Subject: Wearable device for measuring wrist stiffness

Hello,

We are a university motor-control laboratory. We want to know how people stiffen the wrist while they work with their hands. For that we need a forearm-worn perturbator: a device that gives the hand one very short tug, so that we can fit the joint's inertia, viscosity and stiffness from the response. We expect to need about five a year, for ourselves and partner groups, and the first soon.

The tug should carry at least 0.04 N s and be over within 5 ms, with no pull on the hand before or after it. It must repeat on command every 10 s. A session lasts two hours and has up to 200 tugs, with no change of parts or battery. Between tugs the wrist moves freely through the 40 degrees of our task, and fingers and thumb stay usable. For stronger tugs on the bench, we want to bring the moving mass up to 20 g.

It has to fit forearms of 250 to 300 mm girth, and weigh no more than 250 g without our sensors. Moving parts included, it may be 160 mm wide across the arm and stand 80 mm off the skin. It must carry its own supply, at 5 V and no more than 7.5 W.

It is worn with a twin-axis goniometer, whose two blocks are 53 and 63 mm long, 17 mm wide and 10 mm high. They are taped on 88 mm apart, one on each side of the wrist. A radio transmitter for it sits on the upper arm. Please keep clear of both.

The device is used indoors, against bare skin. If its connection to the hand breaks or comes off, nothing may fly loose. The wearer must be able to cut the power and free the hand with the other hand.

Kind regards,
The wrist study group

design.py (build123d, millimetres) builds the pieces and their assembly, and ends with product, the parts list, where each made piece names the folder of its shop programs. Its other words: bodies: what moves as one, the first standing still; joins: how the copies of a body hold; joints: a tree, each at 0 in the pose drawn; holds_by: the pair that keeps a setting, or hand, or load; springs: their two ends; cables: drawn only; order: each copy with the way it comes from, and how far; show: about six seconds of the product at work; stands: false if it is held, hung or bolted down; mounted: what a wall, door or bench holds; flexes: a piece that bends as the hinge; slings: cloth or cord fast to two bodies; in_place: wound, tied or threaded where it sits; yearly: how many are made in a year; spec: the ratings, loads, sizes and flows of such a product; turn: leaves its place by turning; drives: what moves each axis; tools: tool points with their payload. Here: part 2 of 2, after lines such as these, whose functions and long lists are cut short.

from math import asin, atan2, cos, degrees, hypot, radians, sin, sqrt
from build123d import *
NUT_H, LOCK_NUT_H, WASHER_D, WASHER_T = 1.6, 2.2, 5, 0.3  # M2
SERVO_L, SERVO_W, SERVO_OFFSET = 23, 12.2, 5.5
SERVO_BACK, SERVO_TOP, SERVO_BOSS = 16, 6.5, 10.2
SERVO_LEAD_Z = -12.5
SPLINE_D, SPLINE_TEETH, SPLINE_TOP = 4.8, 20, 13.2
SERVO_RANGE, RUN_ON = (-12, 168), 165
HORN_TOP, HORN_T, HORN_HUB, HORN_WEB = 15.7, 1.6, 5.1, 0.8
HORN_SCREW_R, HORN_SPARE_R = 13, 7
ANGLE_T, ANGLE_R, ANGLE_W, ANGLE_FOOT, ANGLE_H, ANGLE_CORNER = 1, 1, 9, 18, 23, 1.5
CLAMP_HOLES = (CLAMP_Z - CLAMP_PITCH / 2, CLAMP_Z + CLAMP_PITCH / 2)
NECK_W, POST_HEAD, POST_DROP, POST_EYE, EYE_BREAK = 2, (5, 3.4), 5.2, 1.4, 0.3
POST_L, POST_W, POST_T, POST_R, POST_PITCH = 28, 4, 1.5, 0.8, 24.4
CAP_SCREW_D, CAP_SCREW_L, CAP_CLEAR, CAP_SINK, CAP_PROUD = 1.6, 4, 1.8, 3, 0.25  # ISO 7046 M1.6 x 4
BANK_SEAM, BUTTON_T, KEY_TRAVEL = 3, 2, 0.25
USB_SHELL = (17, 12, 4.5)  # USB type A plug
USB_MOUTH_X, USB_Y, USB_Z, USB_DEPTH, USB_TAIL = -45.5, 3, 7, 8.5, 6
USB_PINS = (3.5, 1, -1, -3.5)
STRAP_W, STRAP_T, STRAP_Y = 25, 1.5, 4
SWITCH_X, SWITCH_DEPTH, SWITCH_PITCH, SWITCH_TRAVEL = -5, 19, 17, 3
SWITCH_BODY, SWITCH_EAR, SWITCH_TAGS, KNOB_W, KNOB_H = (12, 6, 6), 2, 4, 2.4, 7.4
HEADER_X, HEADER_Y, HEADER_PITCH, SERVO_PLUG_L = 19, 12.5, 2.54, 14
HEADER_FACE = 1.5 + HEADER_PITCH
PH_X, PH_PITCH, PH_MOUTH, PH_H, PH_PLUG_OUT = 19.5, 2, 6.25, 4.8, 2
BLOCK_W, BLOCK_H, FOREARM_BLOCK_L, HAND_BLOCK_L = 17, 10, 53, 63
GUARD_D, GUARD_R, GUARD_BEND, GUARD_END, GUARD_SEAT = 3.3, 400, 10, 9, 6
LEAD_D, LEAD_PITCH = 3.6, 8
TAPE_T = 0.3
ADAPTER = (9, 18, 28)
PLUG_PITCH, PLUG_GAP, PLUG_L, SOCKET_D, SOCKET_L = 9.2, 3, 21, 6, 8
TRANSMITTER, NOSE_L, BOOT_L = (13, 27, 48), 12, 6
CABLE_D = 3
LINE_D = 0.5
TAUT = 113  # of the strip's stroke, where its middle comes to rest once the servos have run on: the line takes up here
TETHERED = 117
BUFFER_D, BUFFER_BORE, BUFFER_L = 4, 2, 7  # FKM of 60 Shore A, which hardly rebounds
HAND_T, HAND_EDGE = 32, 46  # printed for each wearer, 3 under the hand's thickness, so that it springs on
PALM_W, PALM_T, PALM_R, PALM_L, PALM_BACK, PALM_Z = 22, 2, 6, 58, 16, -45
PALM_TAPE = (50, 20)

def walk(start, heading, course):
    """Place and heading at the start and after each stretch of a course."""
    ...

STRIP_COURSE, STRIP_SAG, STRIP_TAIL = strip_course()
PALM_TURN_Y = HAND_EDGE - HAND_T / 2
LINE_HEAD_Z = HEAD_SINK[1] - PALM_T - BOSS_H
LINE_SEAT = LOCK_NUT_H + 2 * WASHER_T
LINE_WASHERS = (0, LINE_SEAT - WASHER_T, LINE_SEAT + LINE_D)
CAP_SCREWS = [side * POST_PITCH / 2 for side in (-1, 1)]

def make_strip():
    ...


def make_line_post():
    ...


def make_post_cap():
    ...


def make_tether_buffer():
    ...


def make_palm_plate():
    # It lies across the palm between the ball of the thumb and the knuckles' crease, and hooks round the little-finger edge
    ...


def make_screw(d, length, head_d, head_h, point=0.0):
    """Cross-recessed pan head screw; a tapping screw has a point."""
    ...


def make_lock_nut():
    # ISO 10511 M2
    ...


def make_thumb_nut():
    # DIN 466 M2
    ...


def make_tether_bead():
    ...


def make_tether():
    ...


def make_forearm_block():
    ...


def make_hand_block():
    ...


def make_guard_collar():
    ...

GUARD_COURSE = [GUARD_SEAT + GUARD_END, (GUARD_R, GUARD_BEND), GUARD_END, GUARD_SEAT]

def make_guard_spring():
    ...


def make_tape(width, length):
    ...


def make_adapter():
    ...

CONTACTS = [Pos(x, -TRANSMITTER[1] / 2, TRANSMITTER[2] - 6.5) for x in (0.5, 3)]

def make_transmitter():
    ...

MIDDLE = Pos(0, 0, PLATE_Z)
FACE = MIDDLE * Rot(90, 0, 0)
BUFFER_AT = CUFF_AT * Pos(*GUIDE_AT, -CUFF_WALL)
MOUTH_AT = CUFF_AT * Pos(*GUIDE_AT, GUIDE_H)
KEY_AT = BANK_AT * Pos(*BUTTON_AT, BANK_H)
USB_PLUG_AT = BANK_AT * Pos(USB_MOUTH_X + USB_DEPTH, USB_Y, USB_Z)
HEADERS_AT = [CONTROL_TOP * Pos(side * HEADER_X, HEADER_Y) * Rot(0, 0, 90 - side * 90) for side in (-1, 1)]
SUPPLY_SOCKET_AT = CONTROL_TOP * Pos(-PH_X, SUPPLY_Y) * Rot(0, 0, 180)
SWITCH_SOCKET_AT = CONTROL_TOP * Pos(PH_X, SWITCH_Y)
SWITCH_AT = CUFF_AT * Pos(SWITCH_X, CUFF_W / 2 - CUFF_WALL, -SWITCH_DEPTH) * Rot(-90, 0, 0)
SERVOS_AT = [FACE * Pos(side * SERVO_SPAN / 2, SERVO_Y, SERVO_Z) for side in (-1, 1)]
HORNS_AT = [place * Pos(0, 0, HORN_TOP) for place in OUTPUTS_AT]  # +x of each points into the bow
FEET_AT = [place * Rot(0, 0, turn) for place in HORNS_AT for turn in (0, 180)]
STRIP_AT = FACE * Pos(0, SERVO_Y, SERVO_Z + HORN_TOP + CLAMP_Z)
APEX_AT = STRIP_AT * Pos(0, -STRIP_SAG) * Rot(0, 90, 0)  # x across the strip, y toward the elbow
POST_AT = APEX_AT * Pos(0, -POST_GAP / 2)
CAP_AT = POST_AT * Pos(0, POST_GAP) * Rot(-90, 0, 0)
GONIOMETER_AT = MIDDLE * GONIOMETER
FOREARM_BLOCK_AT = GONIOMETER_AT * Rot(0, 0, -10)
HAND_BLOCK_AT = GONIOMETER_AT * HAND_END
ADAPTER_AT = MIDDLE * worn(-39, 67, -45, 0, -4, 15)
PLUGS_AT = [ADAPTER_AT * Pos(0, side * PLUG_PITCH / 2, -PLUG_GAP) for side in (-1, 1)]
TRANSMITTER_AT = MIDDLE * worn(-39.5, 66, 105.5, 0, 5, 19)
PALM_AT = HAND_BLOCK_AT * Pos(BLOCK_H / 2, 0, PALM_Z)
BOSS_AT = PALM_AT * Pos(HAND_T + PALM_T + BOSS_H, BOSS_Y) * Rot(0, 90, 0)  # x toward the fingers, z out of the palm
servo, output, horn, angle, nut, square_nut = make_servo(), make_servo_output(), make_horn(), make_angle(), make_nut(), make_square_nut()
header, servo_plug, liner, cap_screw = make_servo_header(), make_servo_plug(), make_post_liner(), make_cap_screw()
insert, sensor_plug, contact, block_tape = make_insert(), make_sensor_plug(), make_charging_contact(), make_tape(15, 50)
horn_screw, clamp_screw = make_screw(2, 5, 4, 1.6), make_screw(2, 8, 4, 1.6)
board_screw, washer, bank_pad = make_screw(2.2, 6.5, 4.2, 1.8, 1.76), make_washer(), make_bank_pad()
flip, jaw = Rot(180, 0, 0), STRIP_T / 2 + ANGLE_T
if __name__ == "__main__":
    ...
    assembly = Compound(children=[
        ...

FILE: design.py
        *[place * Pos(HORN_SCREW_R, 0, ANGLE_T) * horn_screw for place in FEET_AT],  # Foot screw
        *[place * Pos(HORN_SCREW_R, 0, -HORN_T) * flip * nut for place in FEET_AT],  # Foot nut
        *[place * Pos(jaw, 0, z) * Rot(0, 90, 0) * clamp_screw for place in HORNS_AT for z in CLAMP_HOLES],  # Clamp screw
        *[place * Pos(-jaw, 0, z) * Rot(0, -90, 0) * nut for place in HORNS_AT for z in CLAMP_HOLES],  # Clamp nut
        STRIP_AT * make_strip(),  # Strip-1
        POST_AT * make_line_post(),  # Line post-1
        POST_AT * Rot(-90, 0, 0) * liner,  # Post liner-1
        CAP_AT * flip * liner,  # Post liner-2
        CAP_AT * make_post_cap(),  # Post cap-1
        CAP_AT * Pos(0, 0, POST_T) * nut,  # Weight nut-1
        *[CAP_AT * Pos(x, 0, POST_T) * cap_screw for x in CAP_SCREWS],  # Cap screw
        BUFFER_AT * make_tether_buffer(),  # Tether buffer-1
        BUFFER_AT * Pos(0, 0, -BUFFER_L) * make_tether_bead(),  # Tether bead-1
        BUFFER_AT * Rot(90, 90, 0) * make_tether(),  # Tether-1
        PALM_AT * make_palm_plate(),  # Palm plate-1
        PALM_AT * Pos(HAND_T - TAPE_T, PALM_TURN_Y - PALM_L / 2) * make_tape(*PALM_TAPE),  # Palm tape-1
        BOSS_AT * Pos(0, 0, LINE_HEAD_Z) * flip * make_screw(2, 10, 4, 1.6),  # Line screw-1
        *[BOSS_AT * Pos(0, 0, z) * washer for z in LINE_WASHERS],  # Line washer
        BOSS_AT * Pos(0, 0, WASHER_T) * make_lock_nut(),  # Line nut-1
        BOSS_AT * Pos(0, 0, LINE_WASHERS[-1] + WASHER_T) * make_thumb_nut(),  # Thumb nut-1
        FOREARM_BLOCK_AT * make_forearm_block(),  # Forearm block-1
        GONIOMETER_AT * make_guard_collar(),  # Guard collar-1
        GONIOMETER_AT * make_guard_spring(),  # Guard spring-1
        HAND_BLOCK_AT * make_hand_block(),  # Hand block-1
        FOREARM_BLOCK_AT * Pos(BLOCK_H / 2, 0, FOREARM_BLOCK_L / 2) * block_tape,  # Block tape-1
        HAND_BLOCK_AT * Pos(BLOCK_H / 2, 0, -HAND_BLOCK_L / 2) * block_tape,  # Block tape-2
        ADAPTER_AT * make_adapter(),  # Adapter-1
        *[place * sensor_plug for place in PLUGS_AT],  # Sensor plug
        TRANSMITTER_AT * make_transmitter(),  # Transmitter-1
        *[TRANSMITTER_AT * place * contact for place in CONTACTS],  # Charging contact
        TRANSMITTER_AT * Pos(TRANSMITTER[0] / 2, 0, TRANSMITTER[2] - 10) * make_tape(24, 42),  # Transmitter tape-1
    ])


def point(place, x=0, y=0, z=0):
    return [round(v, 3) for v in (place * Pos(x, y, z)).position]


def way(place, x=0, y=0, z=0):
    return [round(v, 5) for v in ((place * Pos(x, y, z)).position - place.position).normalized()]


def through(place, at, along, body="forearm"):
    return [body, point(place, *at), way(place, *along)]


def copies(name, *numbers):
    return [f"{name}-{n}" for n in numbers]


def put(names, come_from, travel):
    return {"put": names, "from": come_from, "travel": travel}


def made(folder, material, finish, **more):
    return {"folder": folder, "material": material, "finish": finish, **more}


def bought(name, finish, material, grams, **more):
    return {"bought": name, "finish": finish, "material": material, "grams": grams, **more}


def wire(d, colour, *stations):
    return {"d": d, "finish": f"{colour} plastic", "through": list(stations)}


def servo_lead(n, core, colour):
    """One core of a servo's lead: up behind the USB plug, through the cuff's side, to its plug."""
    side, pitch = (-1, 1)[n], 1.1
    return wire(1, colour,
                through(SERVOS_AT[n], (-core * pitch, SERVO_L / 2 - SERVO_OFFSET - 1.5, SERVO_LEAD_Z), (0, 1, 0)),
                through(FACE, (side * 52.5 - core * pitch, 5, -16.5), (-side * 0.1, 1, 0)),
                through(FACE, (side * 46.5 - core * 0.3, 17 - side * core * pitch, -21.5), (-side, 0.1, -0.5)),
                through(HEADERS_AT[n], (HEADER_FACE + SERVO_PLUG_L, -core * HEADER_PITCH, HEADER_PITCH / 2), (-1, 0, 0)))


def supply_lead(pole, colour):
    return wire(1.2, colour,
                through(USB_PLUG_AT, (-USB_SHELL[0] - USB_TAIL + 0.8, pole * USB_PINS[0], 1.2), (0, 0.4, -1)),
                through(FACE, (-55.5, 7 + pole * 2.5, -12.5 + pole * 0.5), (0.7, 1, -0.5)),
                through(FACE, (-50.5, 16, -15.5 + pole * 0.7), (0.5, 1, -0.3)),
                through(FACE, (-43, 21.5, -19 + pole * 0.7), (1, 0, -0.2)),
                through(FACE, (-36, 10, -20.5 + pole * 0.7), (0.1, -1, 0)),
                through(SUPPLY_SOCKET_AT, (PH_MOUTH + PH_PLUG_OUT, -pole * PH_PITCH / 2, PH_H / 2), (-1, 0, 0)))


def switch_lead(pole):
    return wire(1.2, "red",
                through(SWITCH_AT, ((pole + 1) * SWITCH_TAGS / 2, 0, -SWITCH_BODY[2] - 2), (1, 0, -0.6)),
                through(FACE, (12, 24.5 + pole * 0.7, -20.5 - pole * 0.7), (1, -0.1, 0)),
                through(FACE, (35 + pole * 0.7, 10, -20.5), (0.1, -1, 0)),
                through(SWITCH_SOCKET_AT, (PH_MOUTH + PH_PLUG_OUT, -pole * PH_PITCH, PH_H / 2), (-1, 0, 0)))


def sensor_lead(n):
    side = (-1, 1)[n]
    return wire(LEAD_D, "#8c8c9c",
                through(PLUGS_AT[n], (0, 0, -PLUG_L), (0, 0, -1)),
                through(MIDDLE, (-41.5 + side * 0.5, 60 + side * 4.5, -91), (0.2, -0.5, -1)),
                through(FOREARM_BLOCK_AT, (0, side * LEAD_PITCH / 2, FOREARM_BLOCK_L - 3), (0, 0, -1)))


FRONT, BACK, ELBOW, HAND, OUTER, INNER = [0, -1, 0], [0, 1, 0], [0, 0, 1], [0, 0, -1], [-1, 0, 0], [1, 0, 0]
SERVO_NAME = "micro servo SG92R, 4.8 to 6 V, 0.25 N m, 0.7 A at stall"
GONIOMETER_NAME = "twin-axis strain-gauge goniometer"
TRANSMITTER_NAME = "wireless goniometer transmitter with its own cell"
SWITCH_NAME = "panel slide switch SPDT 30 V 3 A"
BANK_NAME = "USB power bank 2500 mAh, 5 V 2.1 A, with cell protection, thermistor, short-circuit cut-off and low-current mode"
USB_NAME = "USB type A plug with solder tags"
STROKE = round(2 * STRIP_SAG)  # from one relaxed bow to the other
SWELL = 2  # by which a bow deepens as its clamps start to turn
PINCH = LINE_SEAT + LINE_D / 2
POST = ["Line post-1", "Post cap-1", "Weight nut-1", *copies("Post liner", 1, 2), *copies("Cap screw", 1, 2)]
ANCHOR = ["Palm plate-1", "Palm tape-1", "Line screw-1", *copies("Line washer", 1, 2, 3), "Line nut-1", "Thumb nut-1"]
TUG = [round(v, 2) for v in ((POST_AT * Pos(0, TAUT)).position - BOSS_AT.position).normalized()]
CATCH = [round(v, 2) for v in ((POST_AT * Pos(0, TETHERED - POST_DROP)).position - MOUTH_AT.position).normalized()]
LINE_RATING, TETHER_RATING, POST_RATING = 45, 70, 80
WRIST = walk((0, GUARD_SEAT), -90, [GUARD_COURSE[0], (GUARD_R, GUARD_BEND / 2)])[-1][0]


def clamp(n):
    """The copies that turn with one servo's output."""
    pair = (2 * n - 1, 2 * n)
    return [*(f"{name}-{n}" for name in ("Servo output", "Horn", "Horn screw")),
            *(copy for name in ("Angle", "Foot screw", "Foot nut", "Clamp screw", "Clamp nut") for copy in copies(name, *pair))]


def clamp_steps(n):
    inward, outward = way(HORNS_AT[n - 1], 1), way(HORNS_AT[n - 1], -1)
    return [put(copies("Clamp screw", 2 * n - 1, 2 * n), inward, 14), put(copies("Clamp nut", 2 * n - 1, 2 * n), outward, 12)]


product = {
    "name": "Forearm-worn snap-through perturbator for measuring wrist impedance",
    "yearly": 5,
    "pieces": {
        "Cuff": made("cuff", "PA12", "#f4f0ea plastic"),
        "Plate": made("plate", "acrylic", "clear"),
        "Angle": made("angle", "aluminium 5052-H32", "aluminium"),
        "Strip": made("strip", "spring steel", "#5f8fb8 steel", flexible=True),
        "Arm pad": made("arm_pad", "foam", "black foam"),
        "Bank pad": made("bank_pad", "foam", "white foam"),
        "Strap": made("strap", "fabric", "black fabric"),
        "Hook tab": made("hook_tab", "fabric", "black fabric"),
        "Line post": made("line_post", "stainless steel 303", "stainless steel"),
        "Post cap": made("post_cap", "stainless steel 304", "stainless steel"),
        "Post liner": made("post_liner", "rubber NBR", "black rubber"),
        "Tether buffer": made("tether_buffer", "rubber FKM", "black rubber"),
        "Palm plate": made("palm_plate", "PA12", "#f4f0ea plastic"),
        "Controller board": made("controller_board", "FR4", "green"),
        "Servo": bought(SERVO_NAME, "#1f35b5 plastic", "PC", 8.6),
        "Servo output": bought(SERVO_NAME, "black plastic", "acetal (POM)", 0.4,
                               threads=[{"male": False, "d": 2, "pitch": 0.4, "from": [0, 0, SPLINE_TOP], "to": [0, 0, SPLINE_TOP - 5.5]}]),
        # The horn's outermost holes are drilled out for M2 at fitting
        "Horn": bought("double-arm servo horn, 20-tooth spline", "white plastic", "PA6", 0.4),
        "Power bank": bought(BANK_NAME, "white plastic", "ABS", 58),
        "Button": bought(BANK_NAME, "#6b665c plastic", "ABS", 0.3),
        "USB socket": bought(BANK_NAME, "nickel", "brass", 1.6),
        "USB plug": bought(USB_NAME, "nickel", "steel", 1.5),
        "USB insulator": bought(USB_NAME, "black plastic", "PBT-GF30", 0.6),
        "Slide switch": bought(SWITCH_NAME, "nickel", "steel", 1.6, threads=[
            {"male": False, "d": 2, "pitch": 0.4, "from": [side * SWITCH_PITCH / 2, 0, 0], "to": [side * SWITCH_PITCH / 2, 0, -SWITCH_EAR]} for side in (-1, 1)]),
        "Switch knob": bought(SWITCH_NAME, "black plastic", "PA6", 0.1),
        "Servo header": bought("right-angle pin header 1 x 3, 2.54 mm, 3 A", "black plastic", "PBT-GF30", 0.2),
        "Servo plug": bought("JR servo plug, 3 poles, 3 A", "black plastic", "PA6", 0.4),
        "Supply socket": bought("JST PH socket S2B-PH-K, 2 A", "white plastic", "PA6", 0.2),
        "Supply plug": bought("JST PH plug PHR-2, 2 A", "white plastic", "PA6", 0.15),
        "Switch socket": bought("JST PH socket S3B-PH-K, 2 A", "white plastic", "PA6", 0.25),
        "Switch plug": bought("JST PH plug PHR-3, 2 A", "white plastic", "PA6", 0.17),
        "Forearm block": bought(GONIOMETER_NAME, "#22c795 plastic", "ABS", 7),
        "Hand block": bought(GONIOMETER_NAME, "#22c795 plastic", "ABS", 7),
        "Guard collar": bought(GONIOMETER_NAME, "#b4b0c4 plastic", "PVC", 0.2),
        "Guard spring": bought(GONIOMETER_NAME, "#7d746c steel", "spring steel", 2.5, flexible=True),
        "Sensor plug": bought("four-pole snap-in sensor plug", "#33323a plastic", "PA6", 1.5),
        "Adapter": bought("two-channel goniometer bridge adapter", "#45454f plastic", "ABS", 5),
        "Transmitter": bought(TRANSMITTER_NAME, "#2b2a33 plastic", "PC", 14),
        "Charging contact": bought(TRANSMITTER_NAME, "gold", "brass", 0.05),
        "Block tape": bought("double-sided skin tape 15 x 50", "#1f8468 plastic", "PET", 0.2),
        "Transmitter tape": bought("double-sided skin tape 24 x 42", "#1f8468 plastic", "PET", 0.3),
        "Palm tape": bought("double-sided skin tape 20 x 50", "clear", "PET", 0.25),
        "Tether": bought("braided polyester cord 0.5 mm, 150 N", "#ecebe8 fabric", "fabric", 0.03),
        "Tether bead": bought("flat brass bead 4 x 1, bore 1", "brass", "brass", 0.1),
        "Insert": {"bought": "INSERT M2.5x4"},
        # Against the shaking, plate, lug, foot, clamp and cap screws have a polyamide patch
        # So they need little preload: plate screws get 0.045 N m and lug screws 0.035 over the patch's drag, which is 90 N and 10 MPa on the acrylic.
        "Plate screw": {"bought": "ISO4762 M2.5x6", "finish": "stainless steel"},
        "Lug screw": {"bought": "ISO7045 M2x6"},
        "Horn screw": {"bought": "ISO7045 M2x5"},
        "Foot screw": {"bought": "ISO7045 M2x5"},
        "Clamp screw": {"bought": "ISO7045 M2x8"},
        "Switch screw": {"bought": "ISO7045 M2x4"},
        "Board screw": {"bought": "TAPPING 2.2x6.5"},
        "Lug nut": bought("square nut DIN 562 M2", "zinc steel", "steel", 0.12, threads=[{"male": False, "d": 2, "pitch": 0.4, "from": [0, 0, 0], "to": [0, 0, 1.2]}]),
        "Foot nut": {"bought": "ISO4032 M2"},
        "Clamp nut": {"bought": "ISO4032 M2"},
        # No weight is worn; those for the bench, which bring the fitting to 10 or 20 g, screw into this nut by an M2 stud, 2 long.
        "Weight nut": {"bought": "ISO4032 M2", "finish": "stainless steel"},
        "Cap screw": bought("countersunk screw ISO 7046 M1.6x4", "stainless steel", "stainless steel 304", 0.07,
                            threads=[{"male": True, "d": CAP_SCREW_D, "pitch": 0.35, "from": [0, 0, (CAP_SCREW_D - CAP_SINK) / 2], "to": [0, 0, CAP_PROUD - CAP_SCREW_L]}]),
        "Line screw": {"bought": "ISO7045 M2x10", "finish": "stainless steel"},
        "Line washer": {"bought": "ISO7089 M2", "finish": "stainless steel"},
        "Line nut": {"bought": "ISO10511 M2", "finish": "stainless steel"},
        "Thumb nut": {"bought": "DIN466 M2", "finish": "stainless steel"},
    },
    "bodies": {
        "forearm": ["Cuff-1"],
        "outer clamp": clamp(1),
        "inner clamp": clamp(2),
        "strip centre": POST,
        "hand": ["Hand block-1", "Block tape-2", *ANCHOR],
        "knob": ["Switch knob-1"],
        "button": ["Button-1"],
    },
    "joins": [
        # The inserts are knurled, and melted in
        *[[insert, "Cuff-1", "press"] for insert in copies("Insert", 1, 2, 3, 4)],
        ["Arm pad-1", "Cuff-1", "glue"],
        *[[pad, "Cuff-1", "glue"] for pad in copies("Bank pad", 1, 2, 3, 4)],
        # The strap is sewn to itself round the outer bar
        ["Strap-1", "Cuff-1", "sew"],
        ["Hook tab-1", "Strap-1", "sew"],
        *[[part, "Controller board-1", "solder"] for part in [*copies("Servo header", 1, 2), "Supply socket-1", "Switch socket-1"]],
        # Plugs hold by their contact springs and latches, and come out by hand
        *[[f"Servo plug-{n}", f"Servo header-{n}", "press"] for n in (1, 2)],
        *[[f"{lead} plug-1", f"{lead} socket-1", "press"] for lead in ("Supply", "Switch")],
        *[[plug, "Adapter-1", "press"] for plug in copies("Sensor plug", 1, 2)],
        ["USB plug-1", "USB socket-1", "press"],
        # The goniometer comes whole; its spring is fast in one block and telescopes in the other
        ["Guard spring-1", "Forearm block-1", "glue"],
        ["Guard spring-1", "Hand block-1", "glue"],
        ["Block tape-1", "Forearm block-1", "glue"],
        ["Block tape-2", "Hand block-1", "glue"],
        ["Transmitter tape-1", "Transmitter-1", "glue"],
        ["Weight nut-1", "Post cap-1", "solder"],
        ["Post liner-1", "Line post-1", "glue"],
        ["Post liner-2", "Post cap-1", "glue"],
        ["Palm tape-1", "Palm plate-1", "glue"],
        ["Tether-1", "Tether bead-1", "tie"],
        ["Tether-1", "Line post-1", "tie"],
    ],
    "joints": [
        {"name": "A1", "type": "hinge", "on": "forearm", "moves": "outer clamp", "at": point(SERVOS_AT[0], z=SERVO_BOSS), "axis": FRONT, "range": SERVO_RANGE},
        {"name": "A2", "type": "hinge", "on": "forearm", "moves": "inner clamp", "at": point(SERVOS_AT[1], z=SERVO_BOSS), "axis": BACK, "range": SERVO_RANGE},
        # No slide is there: the strip itself carries and guides its middle from one bow to the other, where line and tether stop it
        {"name": "snap", "type": "slide", "on": "forearm", "moves": "strip centre", "at": point(APEX_AT), "axis": ELBOW, "range": [-SWELL, STROKE + SWELL]},
        # Sensed, not driven: tilt is deviation and lean is flexion. Joint and range are the wearer's, here put in the middle of the spring
        {"name": "wrist", "type": "ball", "on": "forearm", "moves": "hand", "at": point(GONIOMETER_AT, WRIST.X, 0, WRIST.Y), "axis": way(HAND_BLOCK_AT, z=-1),
         "range": {"tilt": [-45, 45], "lean": [-80, 80], "turn": [-5, 5]}, "flexes": "Guard spring-1", "holds_by": "hand"},
        {"name": "switch", "type": "slide", "on": "forearm", "moves": "knob", "at": point(SWITCH_AT), "axis": INNER, "range": [0, SWITCH_TRAVEL],
         "holds_by": ["Slide switch-1", "Switch knob-1"]},
        # The key comes back by its own dome
        {"name": "key", "type": "slide", "on": "forearm", "moves": "button", "at": point(KEY_AT, z=-BUTTON_T / 2), "axis": BACK, "range": [0, KEY_TRAVEL], "holds_by": "hand"},
    ],
    # It is a wearing part, and is changed with line and tether every 500 snaps.
    "springs": [{"copy": "Strip-1", "from": ["forearm", point(STRIP_AT, z=0.2)], "to": ["strip centre", point(APEX_AT)]}],
    # If the pull line is off, broken or too slack, the tether catches the post, and its buffer takes the blow.
    "slings": [["Tether-1", "forearm", "strip centre"]],
    # The strip asks 0.07 N m of each servo as it is wound, and gives up 0.22 J as it snaps at 142 degrees.
    # The line gives the hand one tug of 0.05 N s. Both servos run on to 165 degrees, where the bow rests with no pull on the line.
    # The servos return one after the other, which leads the strip back through an S, with no second snap and no blow from the weight.
    "drives": [{"joint": f"A{n}", "by": [f"Servo-{n}", f"Servo output-{n}"], "rated": 0.08, "peak": 0.25, "speed": 600, "brake": False} for n in (1, 2)],
    # The payload is the heavier of the bench weights.
    "tools": [{"on": "Line post-1", "at": point(POST_AT, y=-POST_DROP), "payload_kg": 0.02}],

    # Supply rails
    #   5 V, 2.1 A at most: power bank, which cuts off at a short or overload; USB plug, red and black lead, controller J1. It is charged at its micro-B port.
    #   Switched 5 V, 1.5 A peak: J1, 1.5 A resettable fuse, J2, slide switch, J2; it feeds both servos and, through a diode, the microcontroller, so the switch is the stop.
    # Loads
    #   Servo A1, 0.7 A at stall: brown, red and orange lead to J3, pulses from D9, current read at input A7. Servo A2: the same to J4, from D10, at input A6.
    #   Each servo holds its own H-bridge and potentiometer, and has no brake. If one draws over 0.5 A for half a second, its pulses stop and it goes slack.
    #   Goniometer: two grey leads to the adapter, one grey cable on to the transmitter, whose own cell feeds both bridges.
    "cables": [
        *[servo_lead(n, core, colour) for n in (0, 1) for core, colour in ((1, "#5a3322"), (0, "red"), (-1, "#f0a020"))],
        supply_lead(1, "red"), supply_lead(-1, "black"),
        switch_lead(1), switch_lead(-1),
        sensor_lead(0), sensor_lead(1),
        # Marking sleeve on the second lead
        wire(LEAD_D + 0.8, "#5c9670", through(PLUGS_AT[1], (0, 0, -PLUG_L), (0, 0, -1)), through(PLUGS_AT[1], (0, 0, -PLUG_L - 5), (0, 0, -1))),
        wire(CABLE_D, "#8c8c9c",
             through(ADAPTER_AT, (0, 0, ADAPTER[2] + 3), (0, 0, 1)),
             through(MIDDLE, (-36.5, 67, STRAP_Y - STRAP_W / 2), (0.05, 0, 1)),
             through(MIDDLE, (-36.5, 66, STRAP_Y + STRAP_W / 2), (-0.1, 0, 1)),
             through(MIDDLE, (-44.5, 66, 55), (-0.05, 0, 1)),
             through(TRANSMITTER_AT, (0, 0, -BOOT_L), (0, 0, 1))),
        # The pull line, braided polyester of 150 N and about 4 N/mm, is knotted through the post's eye, and 340 long from there to its clamp on the palm plate.
        # For each wearer, and the pose in which the wrist is to be tugged, it is drawn just straight once the servos have led the strip through an S to its other bow.
        # It is then wound twice round the screw and pinched by the thumb nut, which also frees it. Its slack hangs in a loop in the palm
        wire(LINE_D, "#ecebe8",
             through(POST_AT, (-LINE_D / 2, -POST_DROP, 0), (0, 0, -1), "strip centre"),
             through(POST_AT, (0, -POST_DROP - 1.5, -3.5), (0, -1, -1), "strip centre"),
             through(MIDDLE, (-9, -21, -117), (0.15, 0.05, -1), "strip centre"),
             through(MIDDLE, (29, -8, -217), (0.36, 0.12, -1), "hand"),
             through(BOSS_AT, (35, -17, 4), (1, 0, 0), "hand"),
             through(BOSS_AT, (50, -9, 4), (0, 1, 0), "hand"),
             through(BOSS_AT, (35, -1.5, 4), (-1, 0, 0), "hand"),
             through(BOSS_AT, (0, -1.25, PINCH), (-1, 0, 0), "hand")),
        wire(LINE_D, "#ecebe8",
             through(BOSS_AT, (0, 1.25, PINCH), (1, 0, 0), "hand"),
             through(BOSS_AT, (70, 4, PINCH), (1, 0.1, 0), "hand")),
        wire(LINE_D, "#ecebe8",
             through(POST_AT, (-LINE_D / 2, -POST_DROP, 0), (0, 0, -1), "strip centre"),
             through(MIDDLE, (-8.5, -26.5, -81), (0.2, 0, -1), "strip centre"),
             through(MIDDLE, (-2, -24.5, -92), (1, 0, -1), "strip centre")),
    ],
    "order": [
        put(["Cuff-1"], ELBOW, 40),
        put(copies("Insert", 1, 2, 3, 4), FRONT, 10),
        {"put": ["Slide switch-1", "Switch knob-1"], "path": [[0, 0, -20], [0, -35, 0]]},
        put(copies("Switch screw", 1, 2), ELBOW, 10),
        {"group": "controller", "steps": [
            {"put": ["Controller board-1"]},
            put([*copies("Servo header", 1, 2), "Supply socket-1", "Switch socket-1"], FRONT, 10),
        ]},
        put(["@controller"], FRONT, 35),
        put(copies("Board screw", 1, 2, 3, 4), FRONT, 35),
        put(copies("Bank pad", 1, 2), FRONT, 20),
        {"put": copies("Bank pad", 3, 4), "path": [[0, 0, 5], [0, -20, 0]]},
        *[{"put": [name], "path": [[0, 0, 10], [0, -20, 0]]} for name in ("Tether buffer-1", "Tether bead-1")],
        # The tether's free end passes the plate's hole as that goes on. It is tied to the post last, with the strip led to its other bow.
        {"put": ["Tether-1"], "in_place": "threaded"},
        {"group": "drive plate", "steps": [
            {"put": ["Plate-1"]},
            put(["Servo-1", "Servo output-1"], BACK, 25),
            put(["Servo-2", "Servo output-2"], BACK, 25),
            put(copies("Lug screw", 1, 2, 3, 4), FRONT, 15),
            put(copies("Lug nut", 1, 2, 3, 4), BACK, 20),
            put(copies("Horn", 1, 2), FRONT, 10),
            put(copies("Horn screw", 1, 2), FRONT, 10),
            # The angles go on before the strip, so nothing is sprung yet; the foot screws stay a turn slack until it is clamped.
            *[put([name], FRONT, 10) for name in copies("Angle", 1, 2, 3, 4)],
            put(copies("Foot screw", 1, 2, 3, 4), FRONT, 30),
            *[{"put": [f"Foot nut-{n + 1}"], "path": [[0, 2.8, 0], [15 * v for v in way(place, 1)]]} for n, place in enumerate(FEET_AT)],
        ]},
        # The plate lies beside the cuff while its servos are plugged in.
        *[{"put": [plug], "path": [[side * 6.3, 0, 0], [0, -5.5, 0], [-side * 9, 0, 0], [0, -30, 0]]}
          for plug, side in (("Supply plug-1", -1), ("Switch plug-1", 1), ("Servo plug-1", -1), ("Servo plug-2", 1))],
        put(["Power bank-1", "USB socket-1", "Button-1"], FRONT, 30),
        put(["USB plug-1", "USB insulator-1"], OUTER, 20),
        put(["@drive plate"], FRONT, 30),
        put(copies("Plate screw", 1, 2, 3, 4), FRONT, 12),
        # The strip is still flat while it gets its post. Its ends are then slid between the uprights one after the other, and stay there by themselves
        {"group": "bow", "steps": [
            {"put": ["Line post-1"]},
            *[put([name], ELBOW, 10) for name in ("Post liner-1", "Strip-1")],
            {"group": "cap", "steps": [{"put": ["Post cap-1"]}, put(["Weight nut-1"], ELBOW, 10), put(["Post liner-2"], HAND, 10)]},
            put(["@cap"], ELBOW, 10),
            put(copies("Cap screw", 1, 2), ELBOW, 10),
        ]},
        put(["@bow"], FRONT, 30),
        *clamp_steps(1), *clamp_steps(2),
        put(["Arm pad-1"], BACK, 20),
        # The hook tab is sewn on while the strap is flat, and passes the slots with it
        *[{"put": [name], "in_place": "threaded"} for name in ("Strap-1", "Hook tab-1")],
        put(["Forearm block-1", "Guard collar-1", "Guard spring-1", "Hand block-1"], OUTER, 30),
        put(["Block tape-1"], way(FOREARM_BLOCK_AT, 1), 10),
        put(["Block tape-2"], way(HAND_BLOCK_AT, 1), 10),
        put(["Adapter-1"], OUTER, 30),
        *[put([plug], HAND, 15) for plug in copies("Sensor plug", 1, 2)],
        put(["Transmitter-1", *copies("Charging contact", 1, 2)], OUTER, 30),
        put(["Transmitter tape-1"], way(TRANSMITTER_AT, 1), 10),
        {"group": "anchor", "steps": [
            {"put": ["Palm plate-1"]},
            put(["Line screw-1"], way(BOSS_AT, z=-1), 15),
            *[put([name], way(BOSS_AT, z=1), 15) for name in ("Line washer-1", "Line nut-1", "Line washer-2", "Line washer-3", "Thumb nut-1")],
            put(["Palm tape-1"], way(PALM_AT, y=-1), 60),
        ]},
        put(["@anchor"], way(PALM_AT, 1), 30),
    ],
    "show": [
        {"move": {"switch": SWITCH_TRAVEL}, "seconds": 0.3},
        {"move": {"A1": 30, "A2": 30, "snap": -SWELL}, "seconds": 0.3, "steady": True},
        {"move": {"A1": 70, "A2": 70, "snap": 2}, "seconds": 0.4, "steady": True},
        {"move": {"A1": 110, "A2": 110, "snap": 15}, "seconds": 0.4, "steady": True},
        {"move": {"A1": 142, "A2": 142, "snap": 38}, "seconds": 0.4, "steady": True},
        {"move": {"A1": RUN_ON, "A2": RUN_ON, "snap": TAUT}, "seconds": 0.2, "steady": True},
        {"move": {"snap": STROKE, "wrist.tilt": -4, "wrist.lean": 8}, "seconds": 0.15},
        {"move": {"snap": TAUT, "wrist.tilt": 0, "wrist.lean": 0}, "seconds": 0.5},
        {"move": {"A2": 80, "snap": TAUT}, "seconds": 0.5, "steady": True},
        {"move": {"A2": 10, "snap": 82}, "seconds": 0.6, "steady": True},
        {"move": {"A1": 150, "A2": -10, "snap": STROKE / 2}, "seconds": 0.3, "steady": True},
        {"move": {"A1": 115, "snap": 24}, "seconds": 0.5, "steady": True},
        {"move": {"A1": 60, "snap": 4}, "seconds": 0.5, "steady": True},
        {"move": {"A1": 0, "A2": 0, "snap": 0}, "seconds": 0.6},
        {"move": {"switch": 0}, "seconds": 0.3},
    ],
    "stands": False,
    # The wearer's arm carries it by pad, strap and tapes; the hand carries the second block's tape and the palm plate
    "mounted": ["Arm pad-1", "Block tape-1", "Transmitter tape-1"],
    # Post, palm plate and the tether's guide are rated at half as much again as their hardest tugs; the post takes line and tether at once.
    "spec": {"grams": 200, "volts": 5, "watts": 7.5,
             "loads": [{"on": "Line post-1", "newtons": POST_RATING, "way": [-round((a + b) / 2, 2) for a, b in zip(TUG, CATCH)], "at": point(POST_AT, y=-POST_DROP)},
                       {"on": "Cuff-1", "newtons": TETHER_RATING, "way": CATCH, "at": point(MOUTH_AT)},
                       {"on": "Palm plate-1", "newtons": LINE_RATING, "way": TUG, "at": point(BOSS_AT, z=PINCH)}]},
}
